Hello,

We supply camera kits to builders of small multirotors, who fit them under their own airframes. We need a two-axis servo camera mount that keeps a compact camera level while the aircraft leans. We expect to take 1,000 a year.

The camera weighs up to 200 g and measures up to 90 mm wide, 55 mm high and 25 mm deep, with a 1/4-20 tripod thread. We need 20° of roll and 50° of tilt each way, at 90°/s or more, and any angle held for a 15-minute flight. Levelling should not move the middle of a 55 mm high camera by more than 5 mm on either axis. Landings bring 5 g straight down with the camera level. Rotor vibration must not spoil the picture. Flying is in dry weather, often over dusty ground.

The mount must swing freely between landing legs 180 mm apart. It may be 125 mm high when level, without its fittings to the airframe, and 75 mm fore and aft at any tilt, lens apart. It may weigh 120 g without those fittings.

The airframe deck is 60 mm wide. It has M2 threads in two rows 54 mm apart across the aircraft, 48 mm apart within each row. A battery no wider than the deck takes the 30 mm below the deck's top face. The flight controller gives 5 V at 2 A and ordinary servo pulses of 0.9 to 2.1 ms, through three-pole plugs at 2.54 mm pitch.

We can pay about €80 each, packed with fittings, and at most €3,000 in one-off costs. We understand that you have a general small-parts shop, with moulding, turning, printing, sheet work, milling and routing, and outside suppliers for castings, pressings, finishing and catalogue parts.

Regards

# The design

**What the camera asks of the two axes**

A severe static case puts the whole camera mass at the tray face. With that face 30.5 mm under the tilt axis, tilt needs 0.2 × 9.81 × 0.0305 × sin 60° = 0.052 N·m, plus about 0.004 for the cradle and its camera screw. In roll the face is 34.5 mm below the axis, which gives 0.026 N·m at 22.5°. A camera 20 mm off centre adds 0.039, and the overhanging tilt servo 0.007, so roll needs about 0.07 N·m.

At 5 g the camera weighs 10 N. With cradle and roll frame, about 13 N hangs from the roll guide.

**A roll axis with nothing on it**

The 5 mm limit on camera shift puts both axes close to the camera's middle. A roll shaft above the camera must lie at least 30 mm over that middle, and at 20° it moves the picture by 30 × sin 20° = 10 mm. A shaft behind the camera has to clear the 33 mm that the camera sweeps as it tilts. With a 20 mm servo behind it, the depth becomes 33 + 33 + 20 = 86 mm against 75.

So roll has no shaft. Two arches, centred on an axis 36 mm above the tray's underside, run on rollers fixed to a top plate. Each arch has a rail 5.9 mm wide, between its rim at R77.5 and a slot whose outer edge is at R71.6. One roller under the rail carries the arch, and two on the rim stop it from rocking. The outer rollers stand at 28° from the crown, and the rim's arc runs to about 50.5°, so at 22.5° of roll they just reach its end.

The rollers are 3 x 6 x 2.5 mm flanged bearings. Each middle one sits on a screw waisted to 2.4 mm, which lets it shift 0.3 mm. It is pressed against the rail and then clamped, so hole tolerances leave no play in the track. The flanges guide the arches fore and aft with 0.05 mm of play each way.

**Two drives from one small servo**

Both axes use the same metal-gear micro servo: 0.2 N·m stalled at 5 V, 120° of travel, 0.13 s per 60°. I allow a third of stall, 0.067 N·m, for continuous holding. That covers the 0.056 N·m of tilt, so this servo turns the cradle directly. It stands outside the left side plate, where the leg spacing leaves room.

Roll needs more torque and less angle. A pinion on a toothed arch would have to spread 120° of servo travel over 40° of arch, which makes it over 40 mm across, with the camera just below. A 20.5 mm arm and a push rod do the same job. The rod pulls 45 mm from the roll axis, so the ratio at centre is 45.3 / 20.4 = 2.2, which gives 0.15 N·m continuous. Towards the slower end the ratio rises to 4.5, and the speed falls to 460 / 4.5 = 102°/s. The full servo swing ends at 22.8° of roll, just before the slot ends stop the rollers at 23°.

The lower ball sits on a toe of the rear arch. That keeps the linkage about 35 mm from the tilt axis, outside the 33 mm reached by the camera's corners.

**Flat plates, because the tooling money is small**

There are eight flat outlines: two arches, two side plates, two hangers, the servo plate and the bracket. Press tools for eight outlines, or moulds for a plastic frame, would not fit in €3,000. All eight are routed from one 1.5 mm sheet of 7075-T6, black anodised. Woven carbon would save roughly 15 g, but the mass limit can be met without it, and aluminium sheet is cheaper. Phenolic laminate is about a seventh as stiff.

The plates meet at right angles in T-slot joints. A split tab enters a mortise, and an M3 screw draws on a nut held in the tabbed plate, so no corner brackets are needed. The tab is 1.2 mm long in a 1.5 mm plate, so the screw head clamps the plate and not the tab.

At 5 g each leg of an arch carries 13 / 4 = 3.3 N. If the rail alone took the moment at the crown, the stress beside the cross-rod hole would be 3.3 × 62 / 8.25 = 25 MPa.

**The pieces that need threads**

The top plate is a sawn length of 6061 channel, milled to shape. Its 2 mm walls carry the roller screws, and a 1 mm boss at each brings the thread to 3 mm.

The tray is milled from 6061, with a 1.5 mm floor and 2.5 mm ends tapped for M2. A folded sheet would leave fewer than four threads. Ten newtons at mid-span give 260 N·mm, or about 40 MPa beside the camera hole.

The roll arm is milled. The push rod is 2 mm steel wire, threaded at both ends. The cross rod halves, spacers, posts, post washers and bushes are turned. Servos, horns, bearings, ball links, grommets and ready-made extension leads are bought.

**Hanging it from the deck**

Four 60 mm posts rise from the top plate, 68 by 40 mm apart. Their heads push up through rubber grommets in two brackets, which stand on 4 mm bushes on the deck with their eyes beyond its edge. An M2 screw, set with thread locker, then holds a 10 mm washer on each head, 1.5 mm clear of the rubber. If the rubber tears, the 5 mm head can shift 1 mm in the 7 mm eye and the washer 0.1 mm on its screw, and the washer still overlaps the eye by 5 - 1 - 0.1 - 3.5 = 0.4 mm at the narrowest place. The post length leaves 38 mm between the deck's top face and the arches.

**Leads**

Each servo has its own three-wire lead and an extension. The roll lead runs up a post. The tilt lead is tied to the drive plate, and its extension hangs in a loop for the roll travel. Two stalled servos draw 1.6 A of the 2 A available.

**Building and servicing**

The roll servo, arm and push rod go onto the servo plate, and that goes under the top plate. With the top plate on its back, each arch is laid on its outer rollers, and the middle roller locks it in. The cross rod, tilt servo with its plate, drive hanger, tray, idler hanger and idler plate follow. Half a turn of the lower ball link moves the rod 0.2 mm, which trims roll by a quarter of a degree. A servo comes out with two ear screws and its horn screw.

**Check against the brief**

- Between the legs: met. The tilt servo reaches 80 mm from centre during roll, against 90.
- Height: met, 117 mm. The mount alone takes 113.5 mm, which leaves 11.5 mm for the head of the camera screw under the tray; the head is 3.35 mm high.
- Fore and aft: met, 68 mm over the tilt both ways. A camera screw's head 12 mm across and 11.5 mm high would make it 73 mm at either end. The low head in the kit adds nothing: it reaches 35.35 × sin 60° + 5.55 × cos 60° = 33.4 mm from the tilt axis, and the tray's own corner 33.8 mm.
- Mass: about 109 g by calculation, of which the camera screw is 3 g, against 120 g; to be weighed.
- Camera size: met through both ranges. The 90 mm width has 101 mm between the tips of the tray's end screws and the pivot screw, and the corners sweep 33 mm against the linkage's 35. A much deeper camera would touch the linkage or arches when tilted.
- Travel: met, 22.5° and 60° each way against 20° and 50°. Roll uses 118° of the servo's 120°, so a servo with less travel will not do.
- Speed: met on the servo's rating, 102°/s in roll and 460°/s in tilt, against 90. At 20° of roll the ratio is only 3.3, and 139°/s leaves room for the load. With a camera on, to be tested.
- Holding 200 g: met by calculation, 0.056 N·m against 0.067 in tilt and 0.07 against 0.15 in roll; servo heating over 15 minutes is to be tested.
- Camera shift: met, 7 × sin 22.5° = 2.7 mm in roll and 2 × 3 × sin 30° = 3 mm in tilt, against 5.
- 5 g landing: stresses in the tray and arches are low, 40 and 25 MPa against yields of about 275 and 500. The servo's output bearing and the grommets are to be tested. With rubber alone, a torn grommet would let its post go, and a mount that drops in flight could hurt someone. So each post has a screw in its head with a washer wider than the bracket's 7 mm eye, which holds it even if the rubber tears. The user should also run a safety line through the posts' cross holes. The vibration test has to be run with the screws and washers fitted. A 50 N push on the tray at mid-span would bring it to about 190 MPa, some 70% of yield; at the nearest 12 mm hole, to 250 MPa, some 90%.
- Vibration: to be tested with the 70 Shore A grommets. First the natural frequency on them must be worked out and set against the rotor speed, which the buyer has to give.
- Dust: the bearings are shielded but the servos are not sealed; to be tested.
- Deck threads, battery space, supply, pulses and plugs: met. The bracket holes are 48 mm apart, in rows 68 - 2 × 7 = 54 mm apart. The battery has 38 - 30 = 8 mm over the arches and 1.5 mm beside each post. The servos draw 1.6 A of 2 A and take 0.9 to 2.1 ms through three-pole 2.54 mm plugs.
- Tripod thread: met. The tray has a hole and a slot for the 1/4-20 screw, which comes in the kit. It is a button head screw 6.35 mm long, so it reaches 6.35 - 1.5 = 4.85 mm into the camera. Its head is 11.1 mm across and takes a 5/32 inch key.
- Price and one-off costs: not costed; parts, shop time, packing and fixtures must be priced before release. Routed plates from one sheet, two identical servos and the absence of moulds and dies serve them.

design.py (build123d, millimetres) builds the pieces and their assembly, and ends with product, the parts list, where each made piece names the folder of its shop programs. Its other words: bodies: what moves as one, the first standing still; joins: how the copies of a body hold; joints: a tree, each at 0 in the pose drawn; loops: pins that close a linkage; couples: gears, screws, belts and cables; cables: drawn only; order: each copy with the way it comes from, and how far; show: about six seconds of the product at work; stands: false if it is held, hung or bolted down; mounted: what a wall, door or bench holds; beside: lies by the product; carries: the load of its use; yearly: how many are made in a year; spec: the ratings, loads, sizes and flows of such a product; drives: what moves each axis; tools: tool points with their payload. Part 1 of 2:

FILE: design.py
from math import atan, cos, degrees, radians, sin, sqrt

from build123d import *


# Axes
ROLL_Z = 36  # centre of the arches
TILT_Z = 32
ROLL_RANGE = 22.5
SERVO_SWING = 60  # each way, for a pulse of 0.9 to 2.1 ms; a servo with less travel won't do
TILT_RANGE = SERVO_SWING  # a direct drive

# Threads and fasteners: every metal thread without a lock nut is set with medium thread locker
M2 = 2
M3 = 3
TRIPOD = 6.35  # 1/4-20 UNC
PITCH = {M2: 0.4, M3: 0.5, TRIPOD: 1.27}
TAP_DRILL = {M2: 1.6, M3: 2.5}
TAP_RUN_OUT = 1.5  # of plain hole under a blind thread
THREAD_MOUTH = 0.15
M2_CLEAR = 2.2
M3_CLEAR = 3.2
LEAD_IN = 0.3
BUTTON_HEAD = {M2: (3.5, 1.3, 1.3), M3: (5.7, 1.65, 2), TRIPOD: (11.1, 3.35, 3.97)}  # diameter, height, key; ISO 7380, and the inch series for the tripod screw
FLATS = {M2: 4, M3: 5.5}
NUT_T = {M2: 1.6, M3: 2.4}
THIN_NUT_T = 1.5  # M3, ISO 4035
LOCK_COLLAR = {M2: 0.6, M3: 1.6}
WASHER_T = 0.3
STUD_L = 8

# Black plates and their T-slot joints
SHEET = 1.5
CORNER_R = 1
PLATE_CORNER_R = 4
TAB_W = 6.8  # its corners stand 0.08 from the round ends of the mortise
TAB_L = 1.2  # ends 0.3 under the screw's head, so that the screw draws the shoulder home
MORTISE_L = 8
MORTISE_W = SHEET + 0.1
NUT_WEB = 2.7  # from the shoulder to the nut; these screws are drawn to 0.3 N m, or 500 N, and the hooks bear 1200 N
NUT_POCKET = (5.6, 2.4)  # across the nut's flats, along the screw
POCKET_R = 0.6
SCREW_SLOT = 6

# Arches, measured from the roll axis
RIM_R = 77.5
SLOT_OUTER_R = 71.6
SLOT_INNER_R = 65
SLOT_HALF_ANGLE = 23  # the ends of the slot are the hard stops; the servo's full swing ends at 22.8 each way
ARCH_INNER_R = 62.3
FRAME_W = 125
HAUNCH_R = 12
FOOT_Z = 21.5
FOOT_X = 49.5
KNEE_ANGLE = 46  # from the crown, where the inner edge leaves its arc
KNEE_R = 10
FOOT_R = 2
STEP_Z = 36.3
JOINT_Z = 29
ROD_R = 74.6
LUG = (39, 24)  # lower ball of the push rod, on a toe of the rear arch; its link stays 35 from the tilt axis, outside a compact camera's sweep
LUG_ROOT = (47, 31.5)
LUG_INSTEP_X = 44
LUG_R = 2

# Side plates, measured from the tilt axis
SIDE_W = 64
SIDE_TOP = 39.5
SIDE_DIP = 35
SIDE_SHOULDER = 27.5
SIDE_HOLE_D = 15
SIDE_HOLE = (11, 21.5)
IDLER_TIP = -15  # where its flanks would meet
IDLER_TIP_R = 9
DRIVE_BOTTOM = -9
DRIVE_CORNERS = (-22.5, 11.5)

# Top plate, measured from its underside
TOP_Z = 99
TOP_L = 81
TOP_W = 54
FLOOR = 1.5
WALL = 2
BOSS = (4.5, 1)  # diameter, height: bears on a roller's inner ring, and gives its screw one diameter of thread
EAR_H = 11.5
EAR_X = 33.5
EAR_R = 3
VALLEY_X = 30
VALLEY_R = 2
WALL_R = 71.6
WAIST_X = 34.5
WAIST_Y = 16
WAIST_MOUTH_Y = 20.5
WAIST_R = 4
POST_PITCH = (68, 40)
BIG_HOLE_D = 18.5
BIG_HOLES = [(-20, -3.5), (20, -3.5)]
SMALL_HOLE_D = 12
SMALL_HOLES = [(-23, 18), (-7.5, 18), (-7.5, -17.5), (7.5, -17.5)]
WINDOW_X = (2, 31)
WINDOW_Y = (14.3, 24.8)
WINDOW_R = 2

# Rollers: flanged ball bearing MF63ZZ
BEARING_BORE = 3
BEARING_D = 6
BEARING_W = 2.5
BEARING_SEAT = BEARING_D - 0.01  # in the idler plate: pressed in up to the flange, with retaining compound
FLANGE_D = 7.2
FLANGE_T = 0.6
INNER_RING_D = 4
SHIM_D = 4
SHIM_T = 0.3
ROLLER_ANGLE = 28
# Each middle roller shifts 0.3 on the waist of its screw. It is pressed against the rail until the rim lies on both outer rollers,
# and clamped there at 0.4 N m, which holds 100 N across: the track is left without play.
WAIST = (2.4, 2.9)  # diameter, length
SIDE_PLAY = 0.05  # between each arch and the flanges; the halves of the cross rod are paired to give it

# Micro servo, measured along its shaft from the seating face of its ears
SERVO_L = 22
SERVO_W = 11
SERVO_TOP = 3
SERVO_BOTTOM = -17
SERVO_SEAMS = (-3.8, -12.5)
SERVO_R = 1.2
SERVO_PLAY = 0.3
SHAFT_OFFSET = 6
SERVO_EAR_L = 32
SERVO_EAR_T = 2
SERVO_HOLES = 28
SERVO_BOSS = (8, 4.2)  # diameter, top
SHAFT_D = 3.4
SPLINE = (25, 4, 3.6)  # teeth, tip and root diameters; with its four holes the horn is set in steps of 3.6 degrees
SPLINE_Z = (4.5, 7.2)
LEAD_Z = -15.5
HORN_D = 15.5
HORN_Z = (6.1, 7.9)
HORN_HUB_D = 6
HORN_SEAT = 8.1  # of the centre screw
HORN_PILOT = 8.9
HORN_BOLTS = 11.5
HORN_BOLT_TURNS = (90, 0)  # in the roll arm, in the drive hanger
PILOT_BORE = HORN_HUB_D + 0.1
SERVO_STALL = 0.2  # N m, on the 5 V rail
SERVO_RATED = SERVO_STALL / 3  # what it bears for good
SERVO_SPEED = 460  # degrees a second

# Roll drive
SERVO_PLATE_Y = 8.6
SERVO_PLATE_W = (46, 39)  # top, bottom
SERVO_PLATE_H = 18.5
SERVO_PLATE_R = 11
SERVO_PLATE_SIDE = 4
SERVO_TABS = 34
ROLL_SHAFT = (5, 88)  # x, z
ROLL_RATIO = (2.2, 4.5)  # of arm to frame: at centre, where the torque is least, and at the slower end of the range
ARM_L = 20.5
ARM_ANGLE = 29
ARM_W = 5
ARM_T = 2.5
ARM_TIP = 2.5
ARM_BLEND = 4
BALL_D = 4.8
BALL_W = 3.2
BALL_STAND = (3.2, 0.8)  # diameter and height of the ball's own foot
LINK_D = 6.5
LINK_W = 2.7
LINK_L = 12
LINK_THREAD = 7  # in nylon, which grips the rod
LINK_SHANK_D = 3.6
BALL_SPACER = (3.6, 2.1, 0.9)  # under the upper ball: outside, bore, length
# The push rod of 2 mm wire passes behind a camera 45 deep. It is run home in the upper link; half a turn of the lower one trims the centre by a quarter of a degree.
PUSH_ROD_L = 30
PUSH_ROD_THREAD = 9
CROSS_ROD_D = 3.5
CROSS_ROD_THREAD = 6

# Cradle
TRAY_L = 109
TRAY_W = 24.5
TRAY_T = 1.5
TRAY_END = (2.5, 5)  # thickness, height
TRAY_BEVELS = (0.3, 0.5)  # round the openings, along the ends
TRAY_HOLE_D = 12
TRAY_HOLES = (-35.5, -17, 38)
CAMERA_SCREW_D = 6.5  # clears the 1/4-20 UNC tripod screw
CAMERA_SLOT = (17.5, 18)  # centre, length
CAMERA_SCREW_L = 6.35  # reaches 4.85 into the camera
TRAY_SCREWS = 16
TRAY_SCREW_Z = 3
HANGER_SHOULDER = 1.5  # above the tilt axis
HANGER_APEX = 8.5
HANGER_R = (4, 8)  # shoulders, apex
HANGER_HOLE = (11, -16)  # diameter, height
PIVOT_SPACER_D = 4.8

# Fitting kit: the posts are screwed onto the top plate, and their heads pushed up through the grommets in the brackets' eyes.
# The brackets stand on the bushes on top of the airframe's deck, with their eyes beyond its edge, so that the heads have free air above them.
# The cross holes take a tommy bar, and then the user's safety line to the airframe
POST_L = 60
POST_D = 4.2
POST_COLLAR_D = 5
POST_NECK_D = 4
POST_STEPS = (1.5, 7, 10, 55)  # head, neck, collar, shaft
POST_CROSS_HOLE = 2
POST_THREAD = 4.5
POST_HEAD_THREAD = 4  # M2; its run-out ends 2 short of the cross hole
POST_WASHER = (10, M2_CLEAR, 1)  # outside, bore, thickness: screwed onto a post's head above the grommet, it can't pass the bracket's eye if the rubber tears
BRACKET_EYE_D = 7
BRACKET_R = 6.5
BRACKET_END_HOLE = (24, -7)
BRACKET_MID_HOLE = -4
BRACKET_LOBE_R = 2.6
BRACKET_TIPS = (-11.4, -7.7)  # where the edges of the end and middle lobes would meet
BRACKET_WAIST = (4.5, 12.5, -3)  # from x, to x, y
GROMMET = (11, 4, 5.5)  # outside, bore, height
BUSH = (3, 2.1, 4)  # outside, bore, length

# Leads: three poles at the 2.54 pitch of radio-control servo plugs
POLE_PITCH = 2.54
PLUG_SIGNAL = POLE_PITCH  # the white wire's pole lies beside the key, as on the Futaba J plug; red is in the middle
SOCKET_SIGNAL = -POLE_PITCH  # and beside the keyway, so that an extension runs straight through
WIRE_D = 1
EXTENSION_WIRE_D = 1.4
TIE_D = 0.8
PLUG = (14, 8, 2.7)
PLUG_KEY = (8, 1, 0.9)
SOCKET = (18, 11.5, 4)
SOCKET_TAIL = (5.5, 9, 3)

# Worked-out places
BOSS_Y = TOP_W / 2 + BOSS[1]
ARCH_GAP = 2 * (BOSS_Y + BEARING_W - FLANGE_T - SIDE_PLAY - SHEET)
ARCH_Y = ARCH_GAP / 2 + SHEET / 2
SHOULDER_X = FRAME_W / 2 - SHEET
HANGER_X = -FRAME_W / 2 + HORN_Z[1]  # outer face of the drive hanger
TRAY_X = HANGER_X + SHEET + TRAY_L / 2
IDLER_X = TRAY_X + TRAY_L / 2  # inner face of the idler hanger
PIVOT_SPACER = FRAME_W / 2 + FLANGE_T - BEARING_W - IDLER_X - SHEET
SERVO_SEAT_Y = SERVO_PLATE_Y - SHEET / 2
ARM_Y = SERVO_SEAT_Y + HORN_Z[1]
BALL_LIFT = BALL_STAND[1] + BALL_W / 2  # of a ball's centre from its foot
UPPER_BALL = Vector(ROLL_SHAFT[0] + ARM_L * cos(radians(ARM_ANGLE)), ARM_Y + ARM_T + BALL_SPACER[2] + BALL_LIFT, ROLL_SHAFT[1] + ARM_L * sin(radians(ARM_ANGLE)))
LOWER_BALL = Vector(LUG[0], ARCH_GAP / 2 - BALL_LIFT, ROLL_Z + LUG[1])

X, Y, Z = Vector(1, 0, 0), Vector(0, 1, 0), Vector(0, 0, 1)
ON_FLOOR = (Align.CENTER, Align.CENTER, Align.MIN)
HANGING = (Align.CENTER, Align.CENTER, Align.MAX)


def at(point, z_dir, x_dir=None):
    """A place with its z axis along z_dir."""
    return Location(Plane(origin=point, x_dir=x_dir or (Y if abs(z_dir.X) > 0.9 else X), z_dir=z_dir))


def from_crown(radius, angle):
    """A point of an arch, by its angle from the crown."""
    return radius * sin(radians(angle)), radius * cos(radians(angle))


ARCH_JOINTS = [Location((side * SHOULDER_X, JOINT_Z), -side * 90) for side in (1, -1)]
SERVO_PLATE_JOINTS = [Pos(side * SERVO_TABS / 2, 0) for side in (1, -1)]
ROLLERS = [from_crown(RIM_R + BEARING_D / 2, -ROLLER_ANGLE), (0, SLOT_OUTER_R - BEARING_D / 2), from_crown(RIM_R + BEARING_D / 2, ROLLER_ANGLE)]


def round_corners(*corners):
    """Rounds the corners of the open sketch that lie nearest to each (x, y, radius)."""
    for x, y, radius in corners:
        fillet(vertices().sort_by_distance((x, y, 0))[0], radius)


def both_sides(*corners):
    return [(side * x, *rest) for x, *rest in corners for side in (1, -1)]


def tapped_hole(d, depth, blind=False):
    """A thread with its lead-in, at the open locations."""
    CounterSinkHole(d / 2, d / 2 + THREAD_MOUTH, depth, counter_sink_angle=90)
    if blind:
        Hole(TAP_DRILL[d] / 2, depth + TAP_RUN_OUT)


def tab_outline():
    """A tab on a shoulder that lies along x, with lead-ins at its tip."""
    with BuildSketch() as tab:
        Rectangle(TAB_W, TAB_L, align=(Align.CENTER, Align.MIN))
        chamfer(vertices().group_by(Axis.Y)[-1], LEAD_IN)
    return tab.sketch


def screw_slot_outline():
    """The slot that splits a tab."""
    with BuildSketch() as slot:
        with Locations((0, TAB_L + 1)):
            RectangleRounded(M3_CLEAR, SCREW_SLOT + TAB_L + 1, CORNER_R, align=(Align.CENTER, Align.MAX))
    return slot.sketch


def nut_pocket_outline():
    """Crosses the screw slot and holds a nut by its flats; and the reliefs at the tab's roots, which go into the shoulder and leave the flanks whole."""
    with BuildSketch() as pocket:
        with Locations((0, -NUT_WEB)):
            RectangleRounded(*NUT_POCKET, POCKET_R, align=(Align.CENTER, Align.MAX))
        with Locations((0, -NUT_WEB - POCKET_R)):  # the reliefs lie beside the nut, and leave it its whole seat
            SlotCenterToCenter(NUT_POCKET[0] - POCKET_R, 2 * POCKET_R)
        with Locations(*both_sides((TAB_W / 2 + POCKET_R, TAB_L / 2))):
            SlotCenterToCenter(TAB_L, 2 * POCKET_R, rotation=90)
    return pocket.sketch


def mortise_outline():
    """Takes a tab, and the screw between its prongs."""
    with BuildSketch() as mortise:
        SlotOverall(MORTISE_L, MORTISE_W)
        Circle(M3_CLEAR / 2)
    return mortise.sketch


def servo_window_outline():
    """Window and ear holes of a servo whose shaft is at the origin."""
    with BuildSketch() as window:
        with Locations((-SHAFT_OFFSET, 0)):
            RectangleRounded(SERVO_L + SERVO_PLAY, SERVO_W + SERVO_PLAY, CORNER_R)
            with GridLocations(SERVO_HOLES, 0, 2, 1):
                Circle(M2_CLEAR / 2)
    return window.sketch


def arch_outline(lug):
    knee, outer = from_crown(ARCH_INNER_R, KNEE_ANGLE), FRAME_W / 2
    haunch = (outer, sqrt(RIM_R**2 - outer**2))
    leg = [(SHOULDER_X, FOOT_Z), (SHOULDER_X, STEP_Z), (outer, STEP_Z), haunch]
    reach = LUG[1] - FOOT_Z  # of the toe round its hole
    toe = [(LUG_INSTEP_X, LUG[1] + reach), (LUG[0] - reach, LUG[1] + reach), (LUG[0] - reach, FOOT_Z)]
    with BuildSketch() as arch:
        with BuildLine():
            ThreePointArc(haunch, (0, RIM_R), (-haunch[0], haunch[1]))
            ThreePointArc(knee, (0, ARCH_INNER_R), (-knee[0], knee[1]))
            Polyline([(-x, z) for x, z in [knee, (FOOT_X, FOOT_Z), *leg]])
            Polyline([knee, *([LUG_ROOT, *toe] if lug else [(FOOT_X, FOOT_Z)]), *leg])
        make_face()
        round_corners(*both_sides((*haunch, HAUNCH_R), (*knee, KNEE_R), (SHOULDER_X, STEP_Z, CORNER_R)), (-FOOT_X, FOOT_Z, FOOT_R))
        if lug:
            round_corners((*LUG_ROOT, KNEE_R), *[(*corner, LUG_R) for corner in toe])
            with Locations(LUG):
                Circle(M2_CLEAR / 2, mode=Mode.SUBTRACT)
        else:
            round_corners((FOOT_X, FOOT_Z, FOOT_R))
        with Locations(*ARCH_JOINTS):
            add(tab_outline())
            add(screw_slot_outline(), mode=Mode.SUBTRACT)
        track = Edge.make_circle((SLOT_OUTER_R + SLOT_INNER_R) / 2, start_angle=90 - SLOT_HALF_ANGLE, end_angle=90 + SLOT_HALF_ANGLE)
        SlotArc(track, SLOT_OUTER_R - SLOT_INNER_R, mode=Mode.SUBTRACT)
        with Locations((0, ROD_R)):
            Circle(M2_CLEAR / 2, mode=Mode.SUBTRACT)
    return arch.sketch


def tabbed_plate(outline, joints):
    with BuildPart() as plate:
        extrude(outline, SHEET, dir=Z)
        with BuildSketch():
            with Locations(*joints):
                add(nut_pocket_outline())
        extrude(amount=SHEET, mode=Mode.SUBTRACT)
    return plate.part


def make_front_arch():
    return tabbed_plate(arch_outline(lug=False), ARCH_JOINTS)


def make_rear_arch():
    return tabbed_plate(arch_outline(lug=True), ARCH_JOINTS)


def side_plate_outline(bottom, radius):
    """bottom: the corners of the lower end, from front to rear."""
    half = SIDE_W / 2
    with BuildSketch() as plate:
        with BuildLine():
            ThreePointArc((half, SIDE_TOP), (0, SIDE_DIP), (-half, SIDE_TOP))
            Polyline((-half, SIDE_TOP), (-half, SIDE_SHOULDER), *bottom, (half, SIDE_SHOULDER), (half, SIDE_TOP))
        make_face()
        round_corners(*[(*corner, radius) for corner in bottom], *both_sides((half, SIDE_TOP, CORNER_R), (half, SIDE_SHOULDER, PLATE_CORNER_R)))
        with Locations(*both_sides(SIDE_HOLE)):
            Circle(SIDE_HOLE_D / 2, mode=Mode.SUBTRACT)
        with Locations(*both_sides((ARCH_Y, ROLL_Z + JOINT_Z - TILT_Z))):
            add(mortise_outline(), rotation=90, mode=Mode.SUBTRACT)
    return plate.sketch


def make_drive_plate():
    with BuildPart() as plate:
        extrude(side_plate_outline([(y, DRIVE_BOTTOM) for y in DRIVE_CORNERS], PLATE_CORNER_R), SHEET, dir=Z)
        extrude(servo_window_outline(), SHEET, dir=Z, mode=Mode.SUBTRACT)
    return plate.part


def make_idler_plate():
    with BuildPart() as plate:
        extrude(side_plate_outline([(0, IDLER_TIP)], IDLER_TIP_R), SHEET, dir=Z)
        with Locations((0, 0, SHEET)):
            CounterSinkHole(BEARING_SEAT / 2, BEARING_SEAT / 2 + LEAD_IN, counter_sink_angle=90)  # seat of the MF63ZZ
    return plate.part


def servo_plate_outline():
    top, bottom = SERVO_PLATE_W[0] / 2, SERVO_PLATE_W[1] / 2
    with BuildSketch() as plate:
        Polygon((top, 0), (-top, 0), (-top, -SERVO_PLATE_SIDE), (-bottom, -SERVO_PLATE_H), (bottom, -SERVO_PLATE_H), (top, -SERVO_PLATE_SIDE), align=None)
        round_corners(*both_sides((bottom, -SERVO_PLATE_H, SERVO_PLATE_R), (top, -SERVO_PLATE_SIDE, PLATE_CORNER_R)))
        with Locations(*SERVO_PLATE_JOINTS):
            add(tab_outline())
            add(screw_slot_outline(), mode=Mode.SUBTRACT)
        with Locations((ROLL_SHAFT[0], ROLL_SHAFT[1] - TOP_Z)):
            add(servo_window_outline(), mode=Mode.SUBTRACT)
    return plate.sketch


def make_servo_plate():
    return tabbed_plate(servo_plate_outline(), SERVO_PLATE_JOINTS)


def hanger_outline():
    half = TRAY_W / 2
    with BuildSketch() as hanger:
        Polygon((-half, -TILT_Z), (half, -TILT_Z), (half, HANGER_SHOULDER), (0, HANGER_APEX), (-half, HANGER_SHOULDER), align=None)
        round_corners(*both_sides((half, HANGER_SHOULDER, HANGER_R[0]), (half, -TILT_Z, CORNER_R)), (0, HANGER_APEX, HANGER_R[1]))
        with Locations((0, HANGER_HOLE[1])):
            Circle(HANGER_HOLE[0] / 2, mode=Mode.SUBTRACT)
        with Locations(*both_sides((TRAY_SCREWS / 2, TRAY_SCREW_Z - TILT_Z))):
            Circle(M2_CLEAR / 2, mode=Mode.SUBTRACT)
    return hanger.sketch


def horn_face(thickness, turn):
    """Pilot bore and bolt holes for a round horn on the top face of the open part."""
    with Locations((0, 0, thickness)):
        CounterSinkHole(PILOT_BORE / 2, PILOT_BORE / 2 + LEAD_IN, counter_sink_angle=90)
        with PolarLocations(HORN_BOLTS / 2, 2, turn):
            Hole(M2_CLEAR / 2)


def make_drive_hanger():
    with BuildPart() as hanger:
        extrude(hanger_outline(), SHEET)
        horn_face(SHEET, HORN_BOLT_TURNS[1])
    return hanger.part


def make_idler_hanger():
    with BuildPart() as hanger:
        extrude(hanger_outline(), SHEET)
        Hole(M3_CLEAR / 2)
    return hanger.part


def wall_outline():
    """A wall of the top plate: two ears, and a crest that the cross rod passes over."""
    drop, end = TOP_Z - ROLL_Z, TOP_L / 2
    valley = sqrt(WALL_R**2 - VALLEY_X**2) - drop
    with BuildSketch() as wall:
        with BuildLine():
            ThreePointArc((VALLEY_X, valley), (0, WALL_R - drop), (-VALLEY_X, valley))
            Polyline((-VALLEY_X, valley), (-EAR_X, EAR_H), (-end, EAR_H), (-end, 0), (end, 0), (end, EAR_H), (EAR_X, EAR_H), (VALLEY_X, valley))
        make_face()
        round_corners(*both_sides((VALLEY_X, valley, VALLEY_R), (EAR_X, EAR_H, CORNER_R), (end, EAR_H, EAR_R)))
    return wall.sketch


def floor_outline():
    end, side = TOP_L / 2, TOP_W / 2
    half = [(end, -side), (end, -WAIST_MOUTH_Y), (WAIST_X, -WAIST_Y), (WAIST_X, WAIST_Y), (end, WAIST_MOUTH_Y), (end, side)]
    with BuildSketch() as floor:
        Polygon(*half, *[(-x, -y) for x, y in half], align=None)
        round_corners(*both_sides((WAIST_X, WAIST_Y, WAIST_R), (WAIST_X, -WAIST_Y, WAIST_R)))
        with Locations(*BIG_HOLES):
            Circle(BIG_HOLE_D / 2, mode=Mode.SUBTRACT)
        with Locations(*SMALL_HOLES):
            Circle(SMALL_HOLE_D / 2, mode=Mode.SUBTRACT)
        with GridLocations(*POST_PITCH, 2, 2):
            Circle(M3_CLEAR / 2, mode=Mode.SUBTRACT)
        with Locations(*both_sides((SERVO_TABS / 2, SERVO_PLATE_Y))):
            add(mortise_outline(), mode=Mode.SUBTRACT)
        with Locations((WINDOW_X[0], WINDOW_Y[0])):  # the roll arm swings up through this window
            RectangleRounded(WINDOW_X[1] - WINDOW_X[0], WINDOW_Y[1] - WINDOW_Y[0], WINDOW_R, align=Align.MIN, mode=Mode.SUBTRACT)
    return floor.sketch


def make_top_plate():
    with BuildPart() as plate:
        extrude(floor_outline(), FLOOR, dir=Z)
        with BuildSketch(Plane.XZ.offset(TOP_W / 2 - WALL), Plane.XZ.offset(-TOP_W / 2)):
            add(wall_outline())
        extrude(amount=WALL, dir=-Y)
        with Locations(*[at((x, side * BOSS_Y, z + ROLL_Z - TOP_Z), side * Y) for side in (1, -1) for x, z in ROLLERS]):
            Cylinder(BOSS[0] / 2, BOSS[1], align=HANGING)
            tapped_hole(M3, BOSS[1] + WALL)
    return plate.part


def make_tray():
    with BuildPart() as tray:
        Box(TRAY_L, TRAY_W, TRAY_END[1], align=ON_FLOOR)
        with BuildSketch(Plane.XY.offset(TRAY_T)):
            Rectangle(TRAY_L - 2 * TRAY_END[0], TRAY_W)
        extrude(amount=TRAY_END[1], mode=Mode.SUBTRACT)
        with BuildSketch():
            with Locations(*[(x, 0) for x in TRAY_HOLES]):
                Circle(TRAY_HOLE_D / 2)
            Circle(CAMERA_SCREW_D / 2)
            with Locations((CAMERA_SLOT[0], 0)):
                SlotOverall(CAMERA_SLOT[1], CAMERA_SCREW_D)
        extrude(amount=TRAY_T, mode=Mode.SUBTRACT)
        bed = tray.faces().filter_by(Axis.Z).group_by(Axis.Z)[1][0]
        chamfer([edge for opening in bed.inner_wires() for edge in opening.edges()], TRAY_BEVELS[0])
        chamfer(tray.edges().group_by(Axis.Z)[-1].filter_by(Axis.Y), TRAY_BEVELS[1])
        with Locations(*[at((side * TRAY_L / 2, 0, TRAY_SCREW_Z), side * X) for side in (1, -1)]), GridLocations(TRAY_SCREWS, 0, 2, 1):
            tapped_hole(M2, TRAY_END[0])
    return tray.part


def make_roll_arm():
    with BuildPart() as arm:
        with BuildSketch():
            Circle(HORN_D / 2)
            RectangleRounded(ARM_L + ARM_TIP, ARM_W, CORNER_R, align=(Align.MIN, Align.CENTER))
            round_corners((HORN_D / 2, ARM_W / 2, ARM_BLEND), (HORN_D / 2, -ARM_W / 2, ARM_BLEND))
        extrude(amount=ARM_T)
        horn_face(ARM_T, HORN_BOLT_TURNS[0])
        with Locations((ARM_L, 0, ARM_T)):
            tapped_hole(M2, ARM_T)
    return arm.part


def make_cross_rod():
    length = ARCH_GAP / 2
    with BuildPart() as rod:
        Cylinder(CROSS_ROD_D / 2, length, align=ON_FLOOR)
        chamfer(rod.edges().filter_by(GeomType.CIRCLE), LEAD_IN)
        with Locations(Pos(0, 0, length), Rot(180, 0, 0)):
            tapped_hole(M2, CROSS_ROD_THREAD, blind=True)
    return rod.part


def make_push_rod():
    with BuildPart() as rod:
        Cylinder(M2 / 2, PUSH_ROD_L)  # threaded at both ends
        chamfer(rod.edges().filter_by(GeomType.CIRCLE), LEAD_IN)
    return rod.part


def sleeve(outside, bore, length, edge=0):
    with BuildPart() as tube:
        Cylinder(outside / 2, length, align=ON_FLOOR)
        if edge:
            chamfer(tube.edges().filter_by(GeomType.CIRCLE), edge)
        Hole(bore / 2)
    return tube.part


def make_ball_spacer():
    return sleeve(*BALL_SPACER)


def make_pivot_spacer():
    return sleeve(PIVOT_SPACER_D, M3_CLEAR, PIVOT_SPACER, LEAD_IN)


def make_bush():
    return sleeve(*BUSH)


def make_post_washer():
    return sleeve(*POST_WASHER)


def make_post():
    head, neck, collar, shaft = POST_STEPS
    with BuildPart() as post:
        Cylinder(POST_COLLAR_D / 2, POST_L, align=ON_FLOOR)
        chamfer(post.edges().filter_by(GeomType.CIRCLE), LEAD_IN)
        with BuildSketch(Plane.XZ):
            for diameter, start, end in ((POST_NECK_D, head, neck), (POST_D, collar, shaft)):
                with Locations((diameter / 2, start)):
                    Rectangle(POST_COLLAR_D, end - start, align=Align.MIN)
        revolve(axis=Axis.Z, mode=Mode.SUBTRACT)
        with Locations((0, 0, POST_L)):
            tapped_hole(M3, POST_THREAD, blind=True)
        with Locations(Rot(180, 0, 0)):
            tapped_hole(M2, POST_HEAD_THREAD, blind=True)
        with Locations(Plane.YZ.shift_origin((0, 0, (neck + collar) / 2))):
            Hole(POST_CROSS_HOLE / 2)
    return post.part


def make_bracket():
    end, (near, far, waist) = POST_PITCH[1] / 2 + BRACKET_R, BRACKET_WAIST
    toe, tip = BRACKET_TIPS
    half = [(near, waist), (far, waist), (end, toe), (end, BRACKET_R)]
    with BuildPart() as bracket:
        with BuildSketch():
            Polygon((0, tip), *half, *[(-x, y) for x, y in half[::-1]], align=None)
            round_corners((0, tip, BRACKET_LOBE_R), *both_sides((near, waist, BRACKET_LOBE_R), (far, waist, BRACKET_LOBE_R), (end, toe, BRACKET_LOBE_R), (end, BRACKET_R, BRACKET_R)))
            with GridLocations(POST_PITCH[1], 0, 2, 1):
                Circle(BRACKET_EYE_D / 2, mode=Mode.SUBTRACT)
            with Locations((0, BRACKET_MID_HOLE), *both_sides(BRACKET_END_HOLE)):
                Circle(M2_CLEAR / 2, mode=Mode.SUBTRACT)
        extrude(amount=SHEET)
    return bracket.part


# Bought parts


def make_servo_case():
    with BuildPart() as case:
        with BuildSketch(Plane.XY.offset(SERVO_BOTTOM)):
            with Locations((-SHAFT_OFFSET, 0)):
                RectangleRounded(SERVO_L, SERVO_W, SERVO_R)
        extrude(amount=SERVO_TOP - SERVO_BOTTOM)
        fillet(case.edges().group_by(Axis.Z)[0], 0.8)
        with BuildSketch(*[Plane.XY.offset(z) for z in SERVO_SEAMS]):
            with Locations((-SHAFT_OFFSET, 0)):
                Rectangle(SERVO_L + 1, SERVO_W + 1)
                RectangleRounded(SERVO_L - 0.4, SERVO_W - 0.4, SERVO_R, mode=Mode.SUBTRACT)
        extrude(amount=0.4, mode=Mode.SUBTRACT)
        with BuildSketch():
            with Locations((-SHAFT_OFFSET, 0)):
                RectangleRounded(SERVO_EAR_L, SERVO_W, SERVO_R)
                with GridLocations(SERVO_HOLES, 0, 2, 1):
                    Circle(M2_CLEAR / 2, mode=Mode.SUBTRACT)
        extrude(amount=-SERVO_EAR_T)
        Cylinder(SERVO_BOSS[0] / 2, SERVO_BOSS[1], align=ON_FLOOR)
        Cylinder(SHAFT_D / 2 + 0.02, SERVO_BOSS[1], align=ON_FLOOR, mode=Mode.SUBTRACT)
        with Locations((-SHAFT_OFFSET, 0, SERVO_BOTTOM)), GridLocations(SERVO_L - 4.5, SERVO_W - 4.5, 2, 2):  # wells of the case screws
            Cylinder(1.1, 0.6, align=ON_FLOOR, mode=Mode.SUBTRACT)
        with Locations((SERVO_L / 2 - SHAFT_OFFSET, 0, LEAD_Z)):  # outlet of the lead
            Box(0.6, 3 * WIRE_D + 1, WIRE_D + 0.6)
    return case.part


def spline_outline(play=0):
    teeth, tip, root = SPLINE
    with BuildSketch() as spline:
        Polygon(*[from_crown(((tip, root)[k % 2] + play) / 2, -k * 180 / teeth) for k in range(2 * teeth)], align=None)
    return spline.sketch


def make_servo_output():
    with BuildPart() as output:
        Cylinder(SHAFT_D / 2, SPLINE_Z[0], align=ON_FLOOR)
        with BuildSketch(Plane.XY.offset(SPLINE_Z[0])):
            add(spline_outline())
        extrude(amount=SPLINE_Z[1] - SPLINE_Z[0])
        with Locations((0, 0, SPLINE_Z[1])):
            Hole(M2 / 2, 5)
    return output.part


def make_horn():
    with BuildPart() as horn:
        with Locations((0, 0, SPLINE_Z[0])):
            Cylinder(HORN_HUB_D / 2, HORN_PILOT - SPLINE_Z[0], align=ON_FLOOR)
        chamfer(horn.edges().group_by(Axis.Z)[-1], LEAD_IN)
        with BuildSketch(Plane.XY.offset(HORN_Z[0])):
            Circle(HORN_D / 2)
            with PolarLocations(HORN_BOLTS / 2, 4):
                Circle(M2_CLEAR / 2, mode=Mode.SUBTRACT)
        extrude(amount=HORN_Z[1] - HORN_Z[0])
        extrude(spline_outline(0.04), SPLINE_Z[1], mode=Mode.SUBTRACT)
        with Locations((0, 0, HORN_PILOT)):
            CounterBoreHole(M2_CLEAR / 2, 2, HORN_PILOT - HORN_SEAT)
    return horn.part


def make_inner_ring():
    return sleeve(INNER_RING_D, BEARING_BORE, BEARING_W)


def make_outer_ring():
    with BuildPart() as ring:
        Cylinder(BEARING_D / 2, BEARING_W, align=ON_FLOOR)
        with Locations((0, 0, BEARING_W)):
            Cylinder(FLANGE_D / 2, FLANGE_T, align=HANGING)
        with Locations(Pos(0, 0, BEARING_W), Rot(180, 0, 0)):
            CounterBoreHole(INNER_RING_D / 2 + 0.02, BEARING_D / 2 - 0.4, 0.15, BEARING_W)  # the shields lie below the faces
    return ring.part


def make_link_socket():
    with BuildPart() as socket:
        Cylinder(LINK_D / 2, LINK_W)
        fillet(socket.edges().filter_by(GeomType.CIRCLE), 0.5)
        with BuildSketch(Plane.XY):
            Polygon((0, 0), (LINK_L, 0), (LINK_L, LINK_SHANK_D / 2), (LINK_D - 1, LINK_SHANK_D / 2), (LINK_D / 2, LINK_W / 2 - 0.1), (0, LINK_W / 2 - 0.1), align=None)
        revolve(axis=Axis.X)
        Sphere(BALL_D / 2 + 0.02, mode=Mode.SUBTRACT)
        with Locations(Plane.YZ.offset(LINK_L)):
            Hole(M2 / 2, LINK_THREAD)
    return socket.part


def make_link_ball():
    with BuildPart() as ball:
        Sphere(BALL_D / 2)
        Box(BALL_D + 1, BALL_D + 1, BALL_W, mode=Mode.INTERSECT)
        Cylinder(BALL_STAND[0] / 2, BALL_LIFT, align=HANGING)
        Hole(2.05 / 2)
    return ball.part


def make_button_screw(d, length):
    head, height, key = BUTTON_HEAD[d]
    with BuildPart() as screw:
        with BuildSketch(Plane.XZ):
            with BuildLine():
                Polyline((0.4 * d, height), (0, height), (0, -length), (0.38 * d, -length), (d / 2, 0.12 * d - length), (d / 2, 0), (head / 2, 0), (head / 2, 0.15 * height))
                RadiusArc((head / 2, 0.15 * height), (0.4 * d, height), -0.6 * head)
            make_face()
        revolve(axis=Axis.Z)
        with BuildSketch(Plane.XY.offset(height)):
            RegularPolygon(key / 2, 6, major_radius=False)
        extrude(amount=-0.65 * height, mode=Mode.SUBTRACT)
    return screw.part


def make_waisted_screw(length):
    with BuildPart() as screw:
        add(make_button_screw(M3, length))
        with BuildSketch():
            Circle(M3)
            Circle(WAIST[0] / 2, mode=Mode.SUBTRACT)
        extrude(amount=-WAIST[1], mode=Mode.SUBTRACT)
    return screw.part


def make_servo_screw():
    with BuildPart() as screw:  # ISO 7045 M2 x 6
        Cylinder(4 / 2, 1.6, align=ON_FLOOR)
        fillet(screw.edges().group_by(Axis.Z)[-1], 0.9)
        Cylinder(M2 / 2, 6, align=HANGING)
        with Locations((0, 0, 1.6)):
            Box(2, 0.5, 1, align=HANGING, mode=Mode.SUBTRACT)
            Box(0.5, 2, 1, align=HANGING, mode=Mode.SUBTRACT)
    return screw.part


def make_stud():
    with BuildPart() as stud:  # joins the halves of the cross rod
        Cylinder(M2 / 2, STUD_L, align=HANGING)
        chamfer(stud.edges().filter_by(GeomType.CIRCLE), 0.2)
    return stud.part


def make_nut(d, locking=False, thin=False):
    flats, height = FLATS[d], THIN_NUT_T if thin else NUT_T[d]
    with BuildPart() as nut:
        with BuildSketch():
            RegularPolygon(flats / 2, 6, major_radius=False)
        extrude(amount=height)
        with BuildSketch(Plane.XZ):
            Polygon((0, 0), (flats / 2, 0), (0.6 * flats, 0.07 * flats), (0.6 * flats, height - 0.07 * flats), (flats / 2, height), (0, height), align=None)
        revolve(axis=Axis.Z, mode=Mode.INTERSECT)
        if locking:
            with Locations((0, 0, height)):
                Cylinder(0.47 * flats, LOCK_COLLAR[d], align=ON_FLOOR)
            fillet(nut.edges().group_by(Axis.Z)[-1], 0.2 * d)
        Hole(d / 2)
    return nut.part


def make_grommet():
    outside, bore, height = GROMMET
    with BuildPart() as grommet:
        Cylinder(outside / 2, height, align=ON_FLOOR)
        fillet(grommet.edges().filter_by(GeomType.CIRCLE), 1.2)
        with BuildSketch(Plane.XY.offset((height - SHEET) / 2)):
            Circle(outside)
            Circle(BRACKET_EYE_D / 2, mode=Mode.SUBTRACT)
        extrude(amount=SHEET, mode=Mode.SUBTRACT)
        Hole(bore / 2)
    return grommet.part


def make_plug():
    length, width, height = PLUG
    with BuildPart() as plug:  # the wires enter at the origin
        Box(length, width, height, align=(Align.MIN, Align.CENTER, Align.CENTER))
        with Locations((length, width / 2, height / 2)):
            Box(*PLUG_KEY, align=(Align.MAX, Align.MIN, Align.MAX))
        with Locations((length, 0, 0)), GridLocations(0, POLE_PITCH, 1, 3):
            Box(12, 1, 1, mode=Mode.SUBTRACT)
        with Locations((0.62 * length, 0, height / 2)), GridLocations(0, POLE_PITCH, 1, 3):  # latch windows
            Box(3.5, 1.5, 0.8, mode=Mode.SUBTRACT)
    return plug.part


def make_socket():
    with BuildPart() as socket:  # the wires enter at the origin
        Box(*SOCKET_TAIL, align=(Align.MIN, Align.CENTER, Align.CENTER))
        with Locations((SOCKET_TAIL[0], 0, 0)):
            Box(*SOCKET, align=(Align.MIN, Align.CENTER, Align.CENTER))
        with Locations((SOCKET_TAIL[0] + SOCKET[0], 0, 0)):
            Box(10, PLUG[1] + 0.2, PLUG[2] + 0.2, align=(Align.MAX, Align.CENTER, Align.CENTER), mode=Mode.SUBTRACT)
        with Locations((SOCKET_TAIL[0] + SOCKET[0], -PLUG[1] / 2, PLUG[2] / 2 + 0.1)):  # keyway
            Box(10, PLUG_KEY[1] + 0.1, PLUG_KEY[2] + 0.2, align=Align.MAX, mode=Mode.SUBTRACT)
        with Locations((SOCKET_TAIL[0] + SOCKET[0] - 10, 0, 0)), GridLocations(0, POLE_PITCH, 1, 3):
            Box(12, 0.64, 0.64)
    return socket.part


def up(height):
    return Pos(0, 0, height)


def lying(x, y, heading, height, slope=0):
    return Pos(x, y, height) * Rot(0, 0, heading) * Rot(0, 90 - slope, 0)


def fallen_screw(x, y, heading, d, length):
    """A screw that lies on the rim of its head and on its tip."""
    rim = BUTTON_HEAD[d][0] / 2
    slope = atan((rim - d / 2) / (length - 0.12 * d))
    return lying(x, y, heading, rim * cos(slope), degrees(slope))

ROLL_SERVO = at((ROLL_SHAFT[0], SERVO_SEAT_Y, ROLL_SHAFT[1]), Y, X)
TILT_SERVO = at((-FRAME_W / 2, 0, TILT_Z), X, Y)
SERVOS = [ROLL_SERVO, TILT_SERVO]
HORNS = [ROLL_SERVO * Rot(0, 0, -ARM_ANGLE), TILT_SERVO]
EARS = [servo * Pos(side * SERVO_HOLES / 2 - SHAFT_OFFSET, 0, 0) for servo in SERVOS for side in (-1, 1)]
HORN_HOLES = [horn * Rot(0, 0, turn + half) * Pos(HORN_BOLTS / 2, 0, 0) * Rot(0, 0, 90) for horn, turn in zip(HORNS, HORN_BOLT_TURNS) for half in (0, 180)]
STATIONS = [at((x, side * BOSS_Y, ROLL_Z + z), side * Y) for side in (1, -1) for x, z in ROLLERS]  # rear, then front
OUTER_ROLLERS, MIDDLE_ROLLERS = (1, 3, 4, 6), (2, 5)
PIVOT = at((FRAME_W / 2 + FLANGE_T - BEARING_W, 0, TILT_Z), X)
BEARINGS = [*STATIONS, PIVOT]
T_SLOTS = [at((side * SERVO_TABS / 2, SERVO_PLATE_Y, TOP_Z), Z, Y) for side in (-1, 1)] + [at((side * SHOULDER_X, y, ROLL_Z + JOINT_Z), side * X) for side in (-1, 1) for y in (ARCH_Y, -ARCH_Y)]
PUSH_WAY = (LOWER_BALL - UPPER_BALL).normalized()
LINK_AXIS = PUSH_WAY.cross(Y).cross(PUSH_WAY)
LINKS = [at(UPPER_BALL, LINK_AXIS, PUSH_WAY), at(LOWER_BALL, -LINK_AXIS, -PUSH_WAY)]
BALLS = [at(UPPER_BALL, Y), at(LOWER_BALL, -Y)]

POSTS = [(-17, -98.8, 27, 0), (-18.4, -105.2, 26.5, 100), (-19.4, -112.1, 26.5, 110), (-19.3, -118.1, 26.5, 105)]  # x, y, heading, turn
BRACKETS = [(80.2, -114, 9), (82.2, -132.7, 10)]
GROMMETS = [(41, -113.4), (26, -114), (41.7, -128.2), (25.5, -129)]
BUSHES = [(-22.2, -136.6), (-19.7, -138.5), (-25.1, -137.8), (-22.6, -139.8)]
LONG_KIT_SCREWS = [(6.5, -128.8, 14), (6.3, -136.1, -10), (-21.3, -129.2, 150), (-15.8, -135.4, 138)]
SHORT_KIT_SCREWS = [(-43, -108.9, 65), (-51.3, -115, 156), (-46.2, -120.6, -130), (-41.6, -124, -150)]
POST_WASHERS = [(-35, -134.2), (-46.8, -133.4), (-58.4, -136), (-62.3, -124.6)]
POST_HEAD_SCREWS = [(-33, -143, 15), (-42.5, -142.5, 8), (-51, -143.3, -20), (-68, -133, 75)]
CAMERA_SCREW = (-62, -103, 120)
SOCKETS = [Pos(3, -50.5, 5) * Rot(0, 0, -166) * Rot(-145, 0, 0), Pos(64.5, -77.5, SOCKET[2] / 2) * Rot(0, 0, -36)]
PLUGS = [
    Pos(97, -79.5, PLUG[2] / 2) * Rot(0, 0, -53),
    Pos(-26.5, -84.5, PLUG[1] / 2 + PLUG_KEY[1]) * Rot(0, 0, -143) * Rot(-90, 0, 0),
    Pos(31, -13, 76) * Rot(0, 0, 140) * Rot(90, 0, 0),  # on the roll servo's lead
    at((-71, 23, 22.5), Vector(0, -1, 0.35), Vector(0, -0.35, -1)),  # on the tilt servo's lead
]

if __name__ == "__main__":
    servo_case, servo_output, horn = make_servo_case(), make_servo_output(), make_horn()
    inner_ring, outer_ring, shim = make_inner_ring(), make_outer_ring(), sleeve(SHIM_D, BEARING_BORE + 0.05, SHIM_T)
    link_socket, link_ball, cross_rod, waisted_screw = make_link_socket(), make_link_ball(), make_cross_rod(), make_waisted_screw(6)
    m3x5, m3x6, m3x12 = [make_button_screw(M3, length) for length in (5, 6, 12)]
    m2x4, m2x5, m2x6, m2x8 = [make_button_screw(M2, length) for length in (4, 5, 6, 8)]
    servo_screw, washer = make_servo_screw(), sleeve(5, M2_CLEAR, WASHER_T)
    m2_nut, m3_nut, m2_lock_nut, m3_lock_nut = make_nut(M2), make_nut(M3, thin=True), make_nut(M2, locking=True), make_nut(M3, locking=True)
    post, bracket, grommet, bush, plug, socket = make_post(), make_bracket(), make_grommet(), make_bush(), make_plug(), make_socket()
    post_washer, camera_screw = make_post_washer(), make_button_screw(TRIPOD, CAMERA_SCREW_L)
    assembly = Compound(children=[
        Pos(0, 0, TOP_Z) * make_top_plate(),  # Top plate-1
        at((0, SERVO_PLATE_Y + SHEET / 2, TOP_Z), -Y) * make_servo_plate(),  # Servo plate-1
        at((0, -ARCH_GAP / 2, ROLL_Z), -Y) * make_front_arch(),  # Front arch-1
        at((0, ARCH_GAP / 2 + SHEET, ROLL_Z), -Y) * make_rear_arch(),  # Rear arch-1
        *[at((0, 0, ROLL_Z + ROD_R), side * Y) * cross_rod for side in (1, -1)],  # Cross rod half
        at((0, -STUD_L / 2, ROLL_Z + ROD_R), -Y) * make_stud(),  # Stud-1
        TILT_SERVO * make_drive_plate(),  # Drive plate-1
        at((SHOULDER_X, 0, TILT_Z), X) * make_idler_plate(),  # Idler plate-1
        at((HANGER_X + SHEET, 0, TILT_Z), -X, -Y) * make_drive_hanger(),  # Drive hanger-1
        at((IDLER_X, 0, TILT_Z), X) * make_idler_hanger(),  # Idler hanger-1
        Pos(TRAY_X, 0, 0) * make_tray(),  # Tray-1
        *[place * servo_case for place in SERVOS],  # Servo case
        *[place * servo_output for place in HORNS],  # Servo output
        *[place * horn for place in HORNS],  # Horn
        HORNS[0] * up(HORN_Z[1] + ARM_T) * Rot(180, 0, 0) * make_roll_arm(),  # Roll arm-1
        *[place * link_socket for place in LINKS],  # Link socket
        *[place * link_ball for place in BALLS],  # Link ball
        at(UPPER_BALL + PUSH_WAY * (LINK_L - LINK_THREAD + PUSH_ROD_L / 2), PUSH_WAY, LINK_AXIS) * make_push_rod(),  # Push rod-1
        BALLS[0] * up(-BALL_LIFT - BALL_SPACER[2]) * make_ball_spacer(),  # Ball spacer-1
        PIVOT * up(-PIVOT_SPACER) * make_pivot_spacer(),  # Pivot spacer-1
        *[place * inner_ring for place in BEARINGS],  # Inner ring
        *[place * outer_ring for place in BEARINGS],  # Outer ring
        *[place * up(BEARING_W) * shim for place in BEARINGS],  # Shim
        *[STATIONS[n - 1] * up(BEARING_W + SHIM_T) * m3x6 for n in OUTER_ROLLERS],  # Roller screw
        *[STATIONS[n - 1] * up(BEARING_W + SHIM_T) * waisted_screw for n in MIDDLE_ROLLERS],  # Waisted screw
        *[place * up(FLOOR if k < 2 else SHEET) * m3x6 for k, place in enumerate(T_SLOTS)],  # Screw M3x6
        *[place * up(-NUT_WEB - THIN_NUT_T) * m3_nut for place in T_SLOTS],  # Nut M3
        PIVOT * up(BEARING_W + SHIM_T) * m3x12,  # Pivot screw-1
        at((IDLER_X, 0, TILT_Z), -X) * m3_lock_nut,  # Pivot nut-1
        *[place * up(-SERVO_EAR_T - WASHER_T) * washer for place in EARS],  # Washer
        *[place * up(-SERVO_EAR_T - WASHER_T) * Rot(180, 0, 0) * servo_screw for place in EARS],  # Servo screw
        *[place * up(SHEET) * Rot(0, 0, 90) * m2_nut for place in EARS],  # Nut M2
        *[place * up(HORN_Z[0] - NUT_T[M2]) * m2_nut for place in HORN_HOLES],  # Nut M2
        BALLS[1] * up(-BALL_LIFT - SHEET) * Rot(180, 0, 0) * m2_lock_nut,  # Lug nut-1
        *[place * up(HORN_SEAT) * m2x4 for place in HORNS],  # Screw M2x4
        *[place * up(HORN_Z[1] + SHEET) * m2x5 for place in HORN_HOLES[2:]],  # Screw M2x5
        *[at((TRAY_X + side * (TRAY_L / 2 + SHEET), y, TRAY_SCREW_Z), side * X) * m2x5 for side in (-1, 1) for y in (-TRAY_SCREWS / 2, TRAY_SCREWS / 2)],  # Screw M2x5
        *[place * up(HORN_Z[1] + ARM_T) * m2x6 for place in HORN_HOLES[:2]],  # Screw M2x6
        *[at((0, side * (ARCH_GAP / 2 + SHEET), ROLL_Z + ROD_R), side * Y) * m2x6 for side in (1, -1)],  # Screw M2x6
        *[place * up(BALL_W / 2) * m2x8 for place in BALLS],  # Screw M2x8
        *[lying(x, y, heading, POST_COLLAR_D / 2) * Rot(0, 0, turn) * post for x, y, heading, turn in POSTS],  # Post
        *[Pos(x, y, 0) * Rot(0, 0, heading) * bracket for x, y, heading in BRACKETS],  # Bracket
        *[Pos(x, y, 0) * grommet for x, y in GROMMETS],  # Grommet
        *[Pos(x, y, 0) * bush for x, y in BUSHES],  # Bush
        *[fallen_screw(*place, M2, 8) * m2x8 for place in LONG_KIT_SCREWS],  # Screw M2x8
        *[fallen_screw(*place, M3, 5) * m3x5 for place in SHORT_KIT_SCREWS],  # Screw M3x5
        *[Pos(x, y, 0) * post_washer for x, y in POST_WASHERS],  # Post washer
        *[fallen_screw(*place, M2, 4) * m2x4 for place in POST_HEAD_SCREWS],  # Screw M2x4
        fallen_screw(*CAMERA_SCREW, TRIPOD, CAMERA_SCREW_L) * camera_screw,  # Camera screw-1
        *[place * plug for place in PLUGS],  # Plug
        *[place * socket for place in SOCKETS],  # Socket
    ])


def copies(name, *numbers):
    return [f"{name}-{n}" for n in numbers]


def put(*names, way, travel=15):
    return {"put": list(names), "from": list(way), "travel": travel}


def made(folder, material, finish, **more):
    return {"folder": folder, "material": material, "finish": finish, **more}


def black_plate(folder):
    return made(folder, PLATE_ALLOY, "#1c1d20 anodised aluminium")


def thread(d, start, end, male=False):
    return {"male": male, "d": d, "pitch": PITCH[d], "from": list(start), "to": list(end)}


def m2_screw(length):
    return {"bought": f"button head socket screw M2x{length}", "material": "steel", "finish": "blackened steel", "threads": [thread(2, (0, 0, 0), (0, 0, -length), male=True)]}


def roller_steps(n, way):
    """A roller, put on its screw behind a shim."""
    screw = f"Roller screw-{OUTER_ROLLERS.index(n) + 1}" if n in OUTER_ROLLERS else f"Waisted screw-{MIDDLE_ROLLERS.index(n) + 1}"
    stack = [{"put": [screw]}, put(f"Shim-{n}", way=-way), put(f"Inner ring-{n}", f"Outer ring-{n}", way=-way)]
    return [{"group": f"roller {n}", "steps": stack}, put(f"@roller {n}", way=way)]


def arch_steps(arch, middle, way):
    """The top plate lies on its back: the arch is laid on its two outer rollers, inside their flanges, and the middle roller locks it in."""
    return [*roller_steps(middle - 1, way), *roller_steps(middle + 1, way), put(arch, way=-Z, travel=30), *roller_steps(middle, way)]


def t_slot_steps(n, nut_way, screw_way):
    return [put(f"Nut M3-{n}", way=nut_way), put(f"Screw M3x6-{n}", way=screw_way)]


def servo_steps(n, plate, way):
    """A servo bolted to its plate; way: along its shaft."""
    ears = (2 * n - 1, 2 * n)
    steps = [{"put": [plate]}, put(f"Servo case-{n}", f"Servo output-{n}", way=-way)]
    for k in ears:
        steps += [{"group": f"ear screw {k}", "steps": [{"put": [f"Servo screw-{k}"]}, put(f"Washer-{k}", way=way)]}, put(f"@ear screw {k}", way=-way, travel=25)]
    return [*steps, put(*copies("Nut M2", *ears), way=way)]


def horn_steps(n, lever, screw, way):
    """A horn bolted to the piece that it turns."""
    return [{"put": [lever]}, put(f"Horn-{n}", way=-way), put(*copies(screw, 1, 2), way=way), put(*copies("Nut M2", 2 * n + 3, 2 * n + 4), way=-way)]


def lead(body, d, start, bends, end, signal):
    """Signal, supply and ground, side by side. start, end: the housings, whose x axes point away from the wire; bends: (point, the way across the ribbon); signal: the y of the white wire in each housing."""
    ends = [Plane(start), Plane(end)]
    points = [ends[0].origin, *[Vector(point) for point, _ in bends], ends[1].origin]
    across = [ends[0].y_dir * signal[0], *[Vector(side).normalized() * d for _, side in bends], ends[1].y_dir * signal[1]]
    wires = []
    for pole, colour in ((1, "white"), (0, "#c0282d"), (-1, "black")):
        route = [point + side * pole for point, side in zip(points, across)]
        ways = [-ends[0].x_dir, *[(b - a).normalized() + (c - b).normalized() for a, b, c in zip(route, route[1:], route[2:])], ends[1].x_dir]
        wires.append({"d": d, "finish": f"{colour} plastic", "through": [[body, list(point), list(way.normalized())] for point, way in zip(route, ways)]})
    return wires


def twist_tie(body, *points):
    route = [Vector(point) for point in points]
    ways = [route[min(k + 1, len(route) - 1)] - route[max(k - 1, 0)] for k in range(len(route))]
    return {"d": TIE_D, "finish": "white plastic", "through": [[body, list(point), list(way.normalized())] for point, way in zip(route, ways)]}


OUTLETS = [servo * Pos(SERVO_L / 2 - SHAFT_OFFSET + 0.3, 0, LEAD_Z) * Rot(0, 0, 180) for servo in SERVOS]
ROLL_HANK = [(point, Z) for point in ((22, -9, 88), (33, -12, 88), (37.5, -17, 86.5), (33, -22, 83.5), (24, -22.5, 80.5), (17, -23, 78), (13.5, -19.5, 77), (17, -16, 76), (23, -17.5, 76), (28.5, -19.5, 76), (32.5, -16.5, 76))]
TILT_HANK = [(point, Z) for point in ((-78, 10, 32), (-73.5, 17, 31), (-67, 22.5, 29.5), (-61, 21, 29), (-57.5, 24.5, 29), (-61, 28, 29), (-67, 25.5, 29), (-72, 24.5, 29), (-76.5, 24, 29), (-80, 27.5, 29), (-77, 31.5, 29))] + [((-72.5, 30.5, 29), (0.6, 0.3, 1)), ((-71, 26, 27), (1, 0, 0.2))]
EXTENSIONS = [
    [((15, -45.3, 4.5), (0, -0.5, 1)), ((29.5, -42, 3.5), (0, 0, 1)), ((42.5, -43, 3.2), (0.1, 0.4, 1)), ((55, -47.5, 3), (0.3, 0.6, 1)), ((67.5, -55.5, 2.8), (0.4, 0.6, 0.8)), ((82, -66.5, 2.2), (0.6, 0.7, 0.5)), ((91, -73.5, 1.6), (0.7, 0.7, 0.2))],
    [((-13, -76.5, 3.5), (0, 0, -1)), ((0, -68, 3), (0.1, -0.2, -1)), ((15, -60, 2.6), (0.2, -0.5, -1)), ((28.5, -57.3, 2.3), (0, -1, -1)), ((40, -60, 2), (-0.4, -1, -0.5)), ((52.5, -67.5, 2), (-0.6, -0.8, -0.2))],
]

ALUMINIUM = "aluminium 6061-T6"
PLATE_ALLOY = "aluminium 7075-T6"
GREY_ANODISED = "#9a9694 anodised aluminium"
SERVO = f"digital micro servo, {2 * SERVO_SWING} deg travel, metal gears, 4.8 to 6 V, 0.8 A, {SERVO_STALL} N m stalled, 0.13 s per 60 deg"
BEARING = "flanged ball bearing MF63ZZ 3x6x2.5"
BALL_LINK = "ball link 4.8 mm, M2, with stand-off ball"
KIT = [*copies("Post", 1, 2, 3, 4), *copies("Bracket", 1, 2), *copies("Grommet", 1, 2, 3, 4), *copies("Bush", 1, 2, 3, 4), *copies("Screw M2x8", 3, 4, 5, 6), *copies("Screw M3x5", 1, 2, 3, 4), *copies("Post washer", 1, 2, 3, 4), *copies("Screw M2x4", 3, 4, 5, 6), "Camera screw-1", *copies("Plug", 1, 2), *copies("Socket", 1, 2)]

product = {
    "name": "Crane II two-axis servo camera gimbal",
    "yearly": 1000,
    "pieces": {
        "Top plate": made("top_plate", ALUMINIUM, GREY_ANODISED),
        "Tray": made("tray", ALUMINIUM, GREY_ANODISED),
        "Front arch": black_plate("front_arch"),
        "Rear arch": black_plate("rear_arch"),
        "Drive plate": black_plate("drive_plate"),
        "Idler plate": black_plate("idler_plate"),
        "Servo plate": black_plate("servo_plate"),
        "Drive hanger": black_plate("drive_hanger"),
        "Idler hanger": black_plate("idler_hanger"),
        "Bracket": black_plate("bracket"),
        "Roll arm": made("roll_arm", ALUMINIUM, "aluminium"),
        "Cross rod half": made("cross_rod", ALUMINIUM, "aluminium"),
        "Push rod": made("push_rod", "steel C45", "blackened steel", threads=[thread(2, (0, 0, side * (PUSH_ROD_L / 2 - PUSH_ROD_THREAD)), (0, 0, side * PUSH_ROD_L / 2), male=True) for side in (1, -1)]),
        "Ball spacer": made("ball_spacer", ALUMINIUM, "aluminium"),
        "Pivot spacer": made("pivot_spacer", ALUMINIUM, "aluminium"),
        "Post": made("post", ALUMINIUM, "aluminium"),
        "Bush": made("bush", "brass C360", "brass"),
        "Post washer": made("post_washer", ALUMINIUM, "aluminium"),
        "Servo case": {"bought": SERVO, "material": "PA6", "finish": "#24262b plastic", "grams": 8.9},
        "Servo output": {"bought": SERVO, "material": "brass", "finish": "brass", "grams": 0.4, "threads": [thread(2, (0, 0, SPLINE_Z[1]), (0, 0, SPLINE_Z[1] - 5))]},
        "Horn": {"bought": "round servo horn, 25 teeth", "material": "PA6-GF30", "finish": "black plastic", "grams": 0.5},
        "Link socket": {"bought": BALL_LINK, "material": "PA6", "finish": "black plastic", "grams": 0.2, "threads": [thread(2, (LINK_L, 0, 0), (LINK_L - LINK_THREAD, 0, 0))]},
        "Link ball": {"bought": BALL_LINK, "material": "stainless steel", "finish": "stainless steel", "grams": 0.3},
        "Inner ring": {"bought": BEARING, "material": "bearing steel 100Cr6", "finish": "stainless steel", "grams": 0.1},
        "Outer ring": {"bought": BEARING, "material": "bearing steel 100Cr6", "finish": "stainless steel", "grams": 0.25},
        "Shim": {"bought": "shim washer 3x4x0.3", "material": "stainless steel", "finish": "stainless steel"},
        "Screw M3x5": {"bought": "ISO7380 M3x5", "finish": "blackened steel"},
        "Screw M3x6": {"bought": "ISO7380 M3x6", "finish": "blackened steel"},
        "Roller screw": {"bought": "ISO7380 M3x6", "finish": "blackened steel"},
        "Waisted screw": {"bought": "captive button head socket screw M3x6, with reduced shank", "material": "steel", "finish": "blackened steel", "threads": [thread(3, (0, 0, -WAIST[1]), (0, 0, -6), male=True)]},
        "Pivot screw": {"bought": "ISO7380 M3x12", "finish": "blackened steel"},
        "Screw M2x4": m2_screw(4),
        "Screw M2x5": m2_screw(5),
        "Screw M2x6": m2_screw(6),
        "Screw M2x8": m2_screw(8),
        "Camera screw": {"bought": "button head socket screw 1/4-20 UNC x 1/4 in", "material": "steel", "finish": "blackened steel", "threads": [thread(TRIPOD, (0, 0, 0), (0, 0, -CAMERA_SCREW_L), male=True)]},
        "Servo screw": {"bought": "ISO7045 M2x6", "finish": "stainless steel"},
        "Stud": {"bought": f"ROD M2x{STUD_L}"},
        "Washer": {"bought": "ISO7089 M2", "finish": "stainless steel"},
        "Nut M2": {"bought": "ISO4032 M2"},
        "Nut M3": {"bought": "ISO4035 M3", "finish": "blackened steel"},
        "Lug nut": {"bought": "ISO10511 M2", "finish": "zinc steel"},
        "Pivot nut": {"bought": "ISO10511 M3", "finish": "zinc steel"},
        "Grommet": {"bought": "rubber grommet 4x7x11, 70 Shore A", "material": "rubber", "finish": "black rubber", "grams": 0.4},
        # Plugs and sockets come crimped to the servos' leads and to two ready-made extensions
        "Plug": {"bought": "keyed servo lead plug, 3 poles 2.54 mm, 3 A", "material": "PA6", "finish": "black plastic", "grams": 0.4},
        "Socket": {"bought": "servo lead socket, 3 poles 2.54 mm, 3 A", "material": "PA6", "finish": "black plastic", "grams": 0.8},
    },
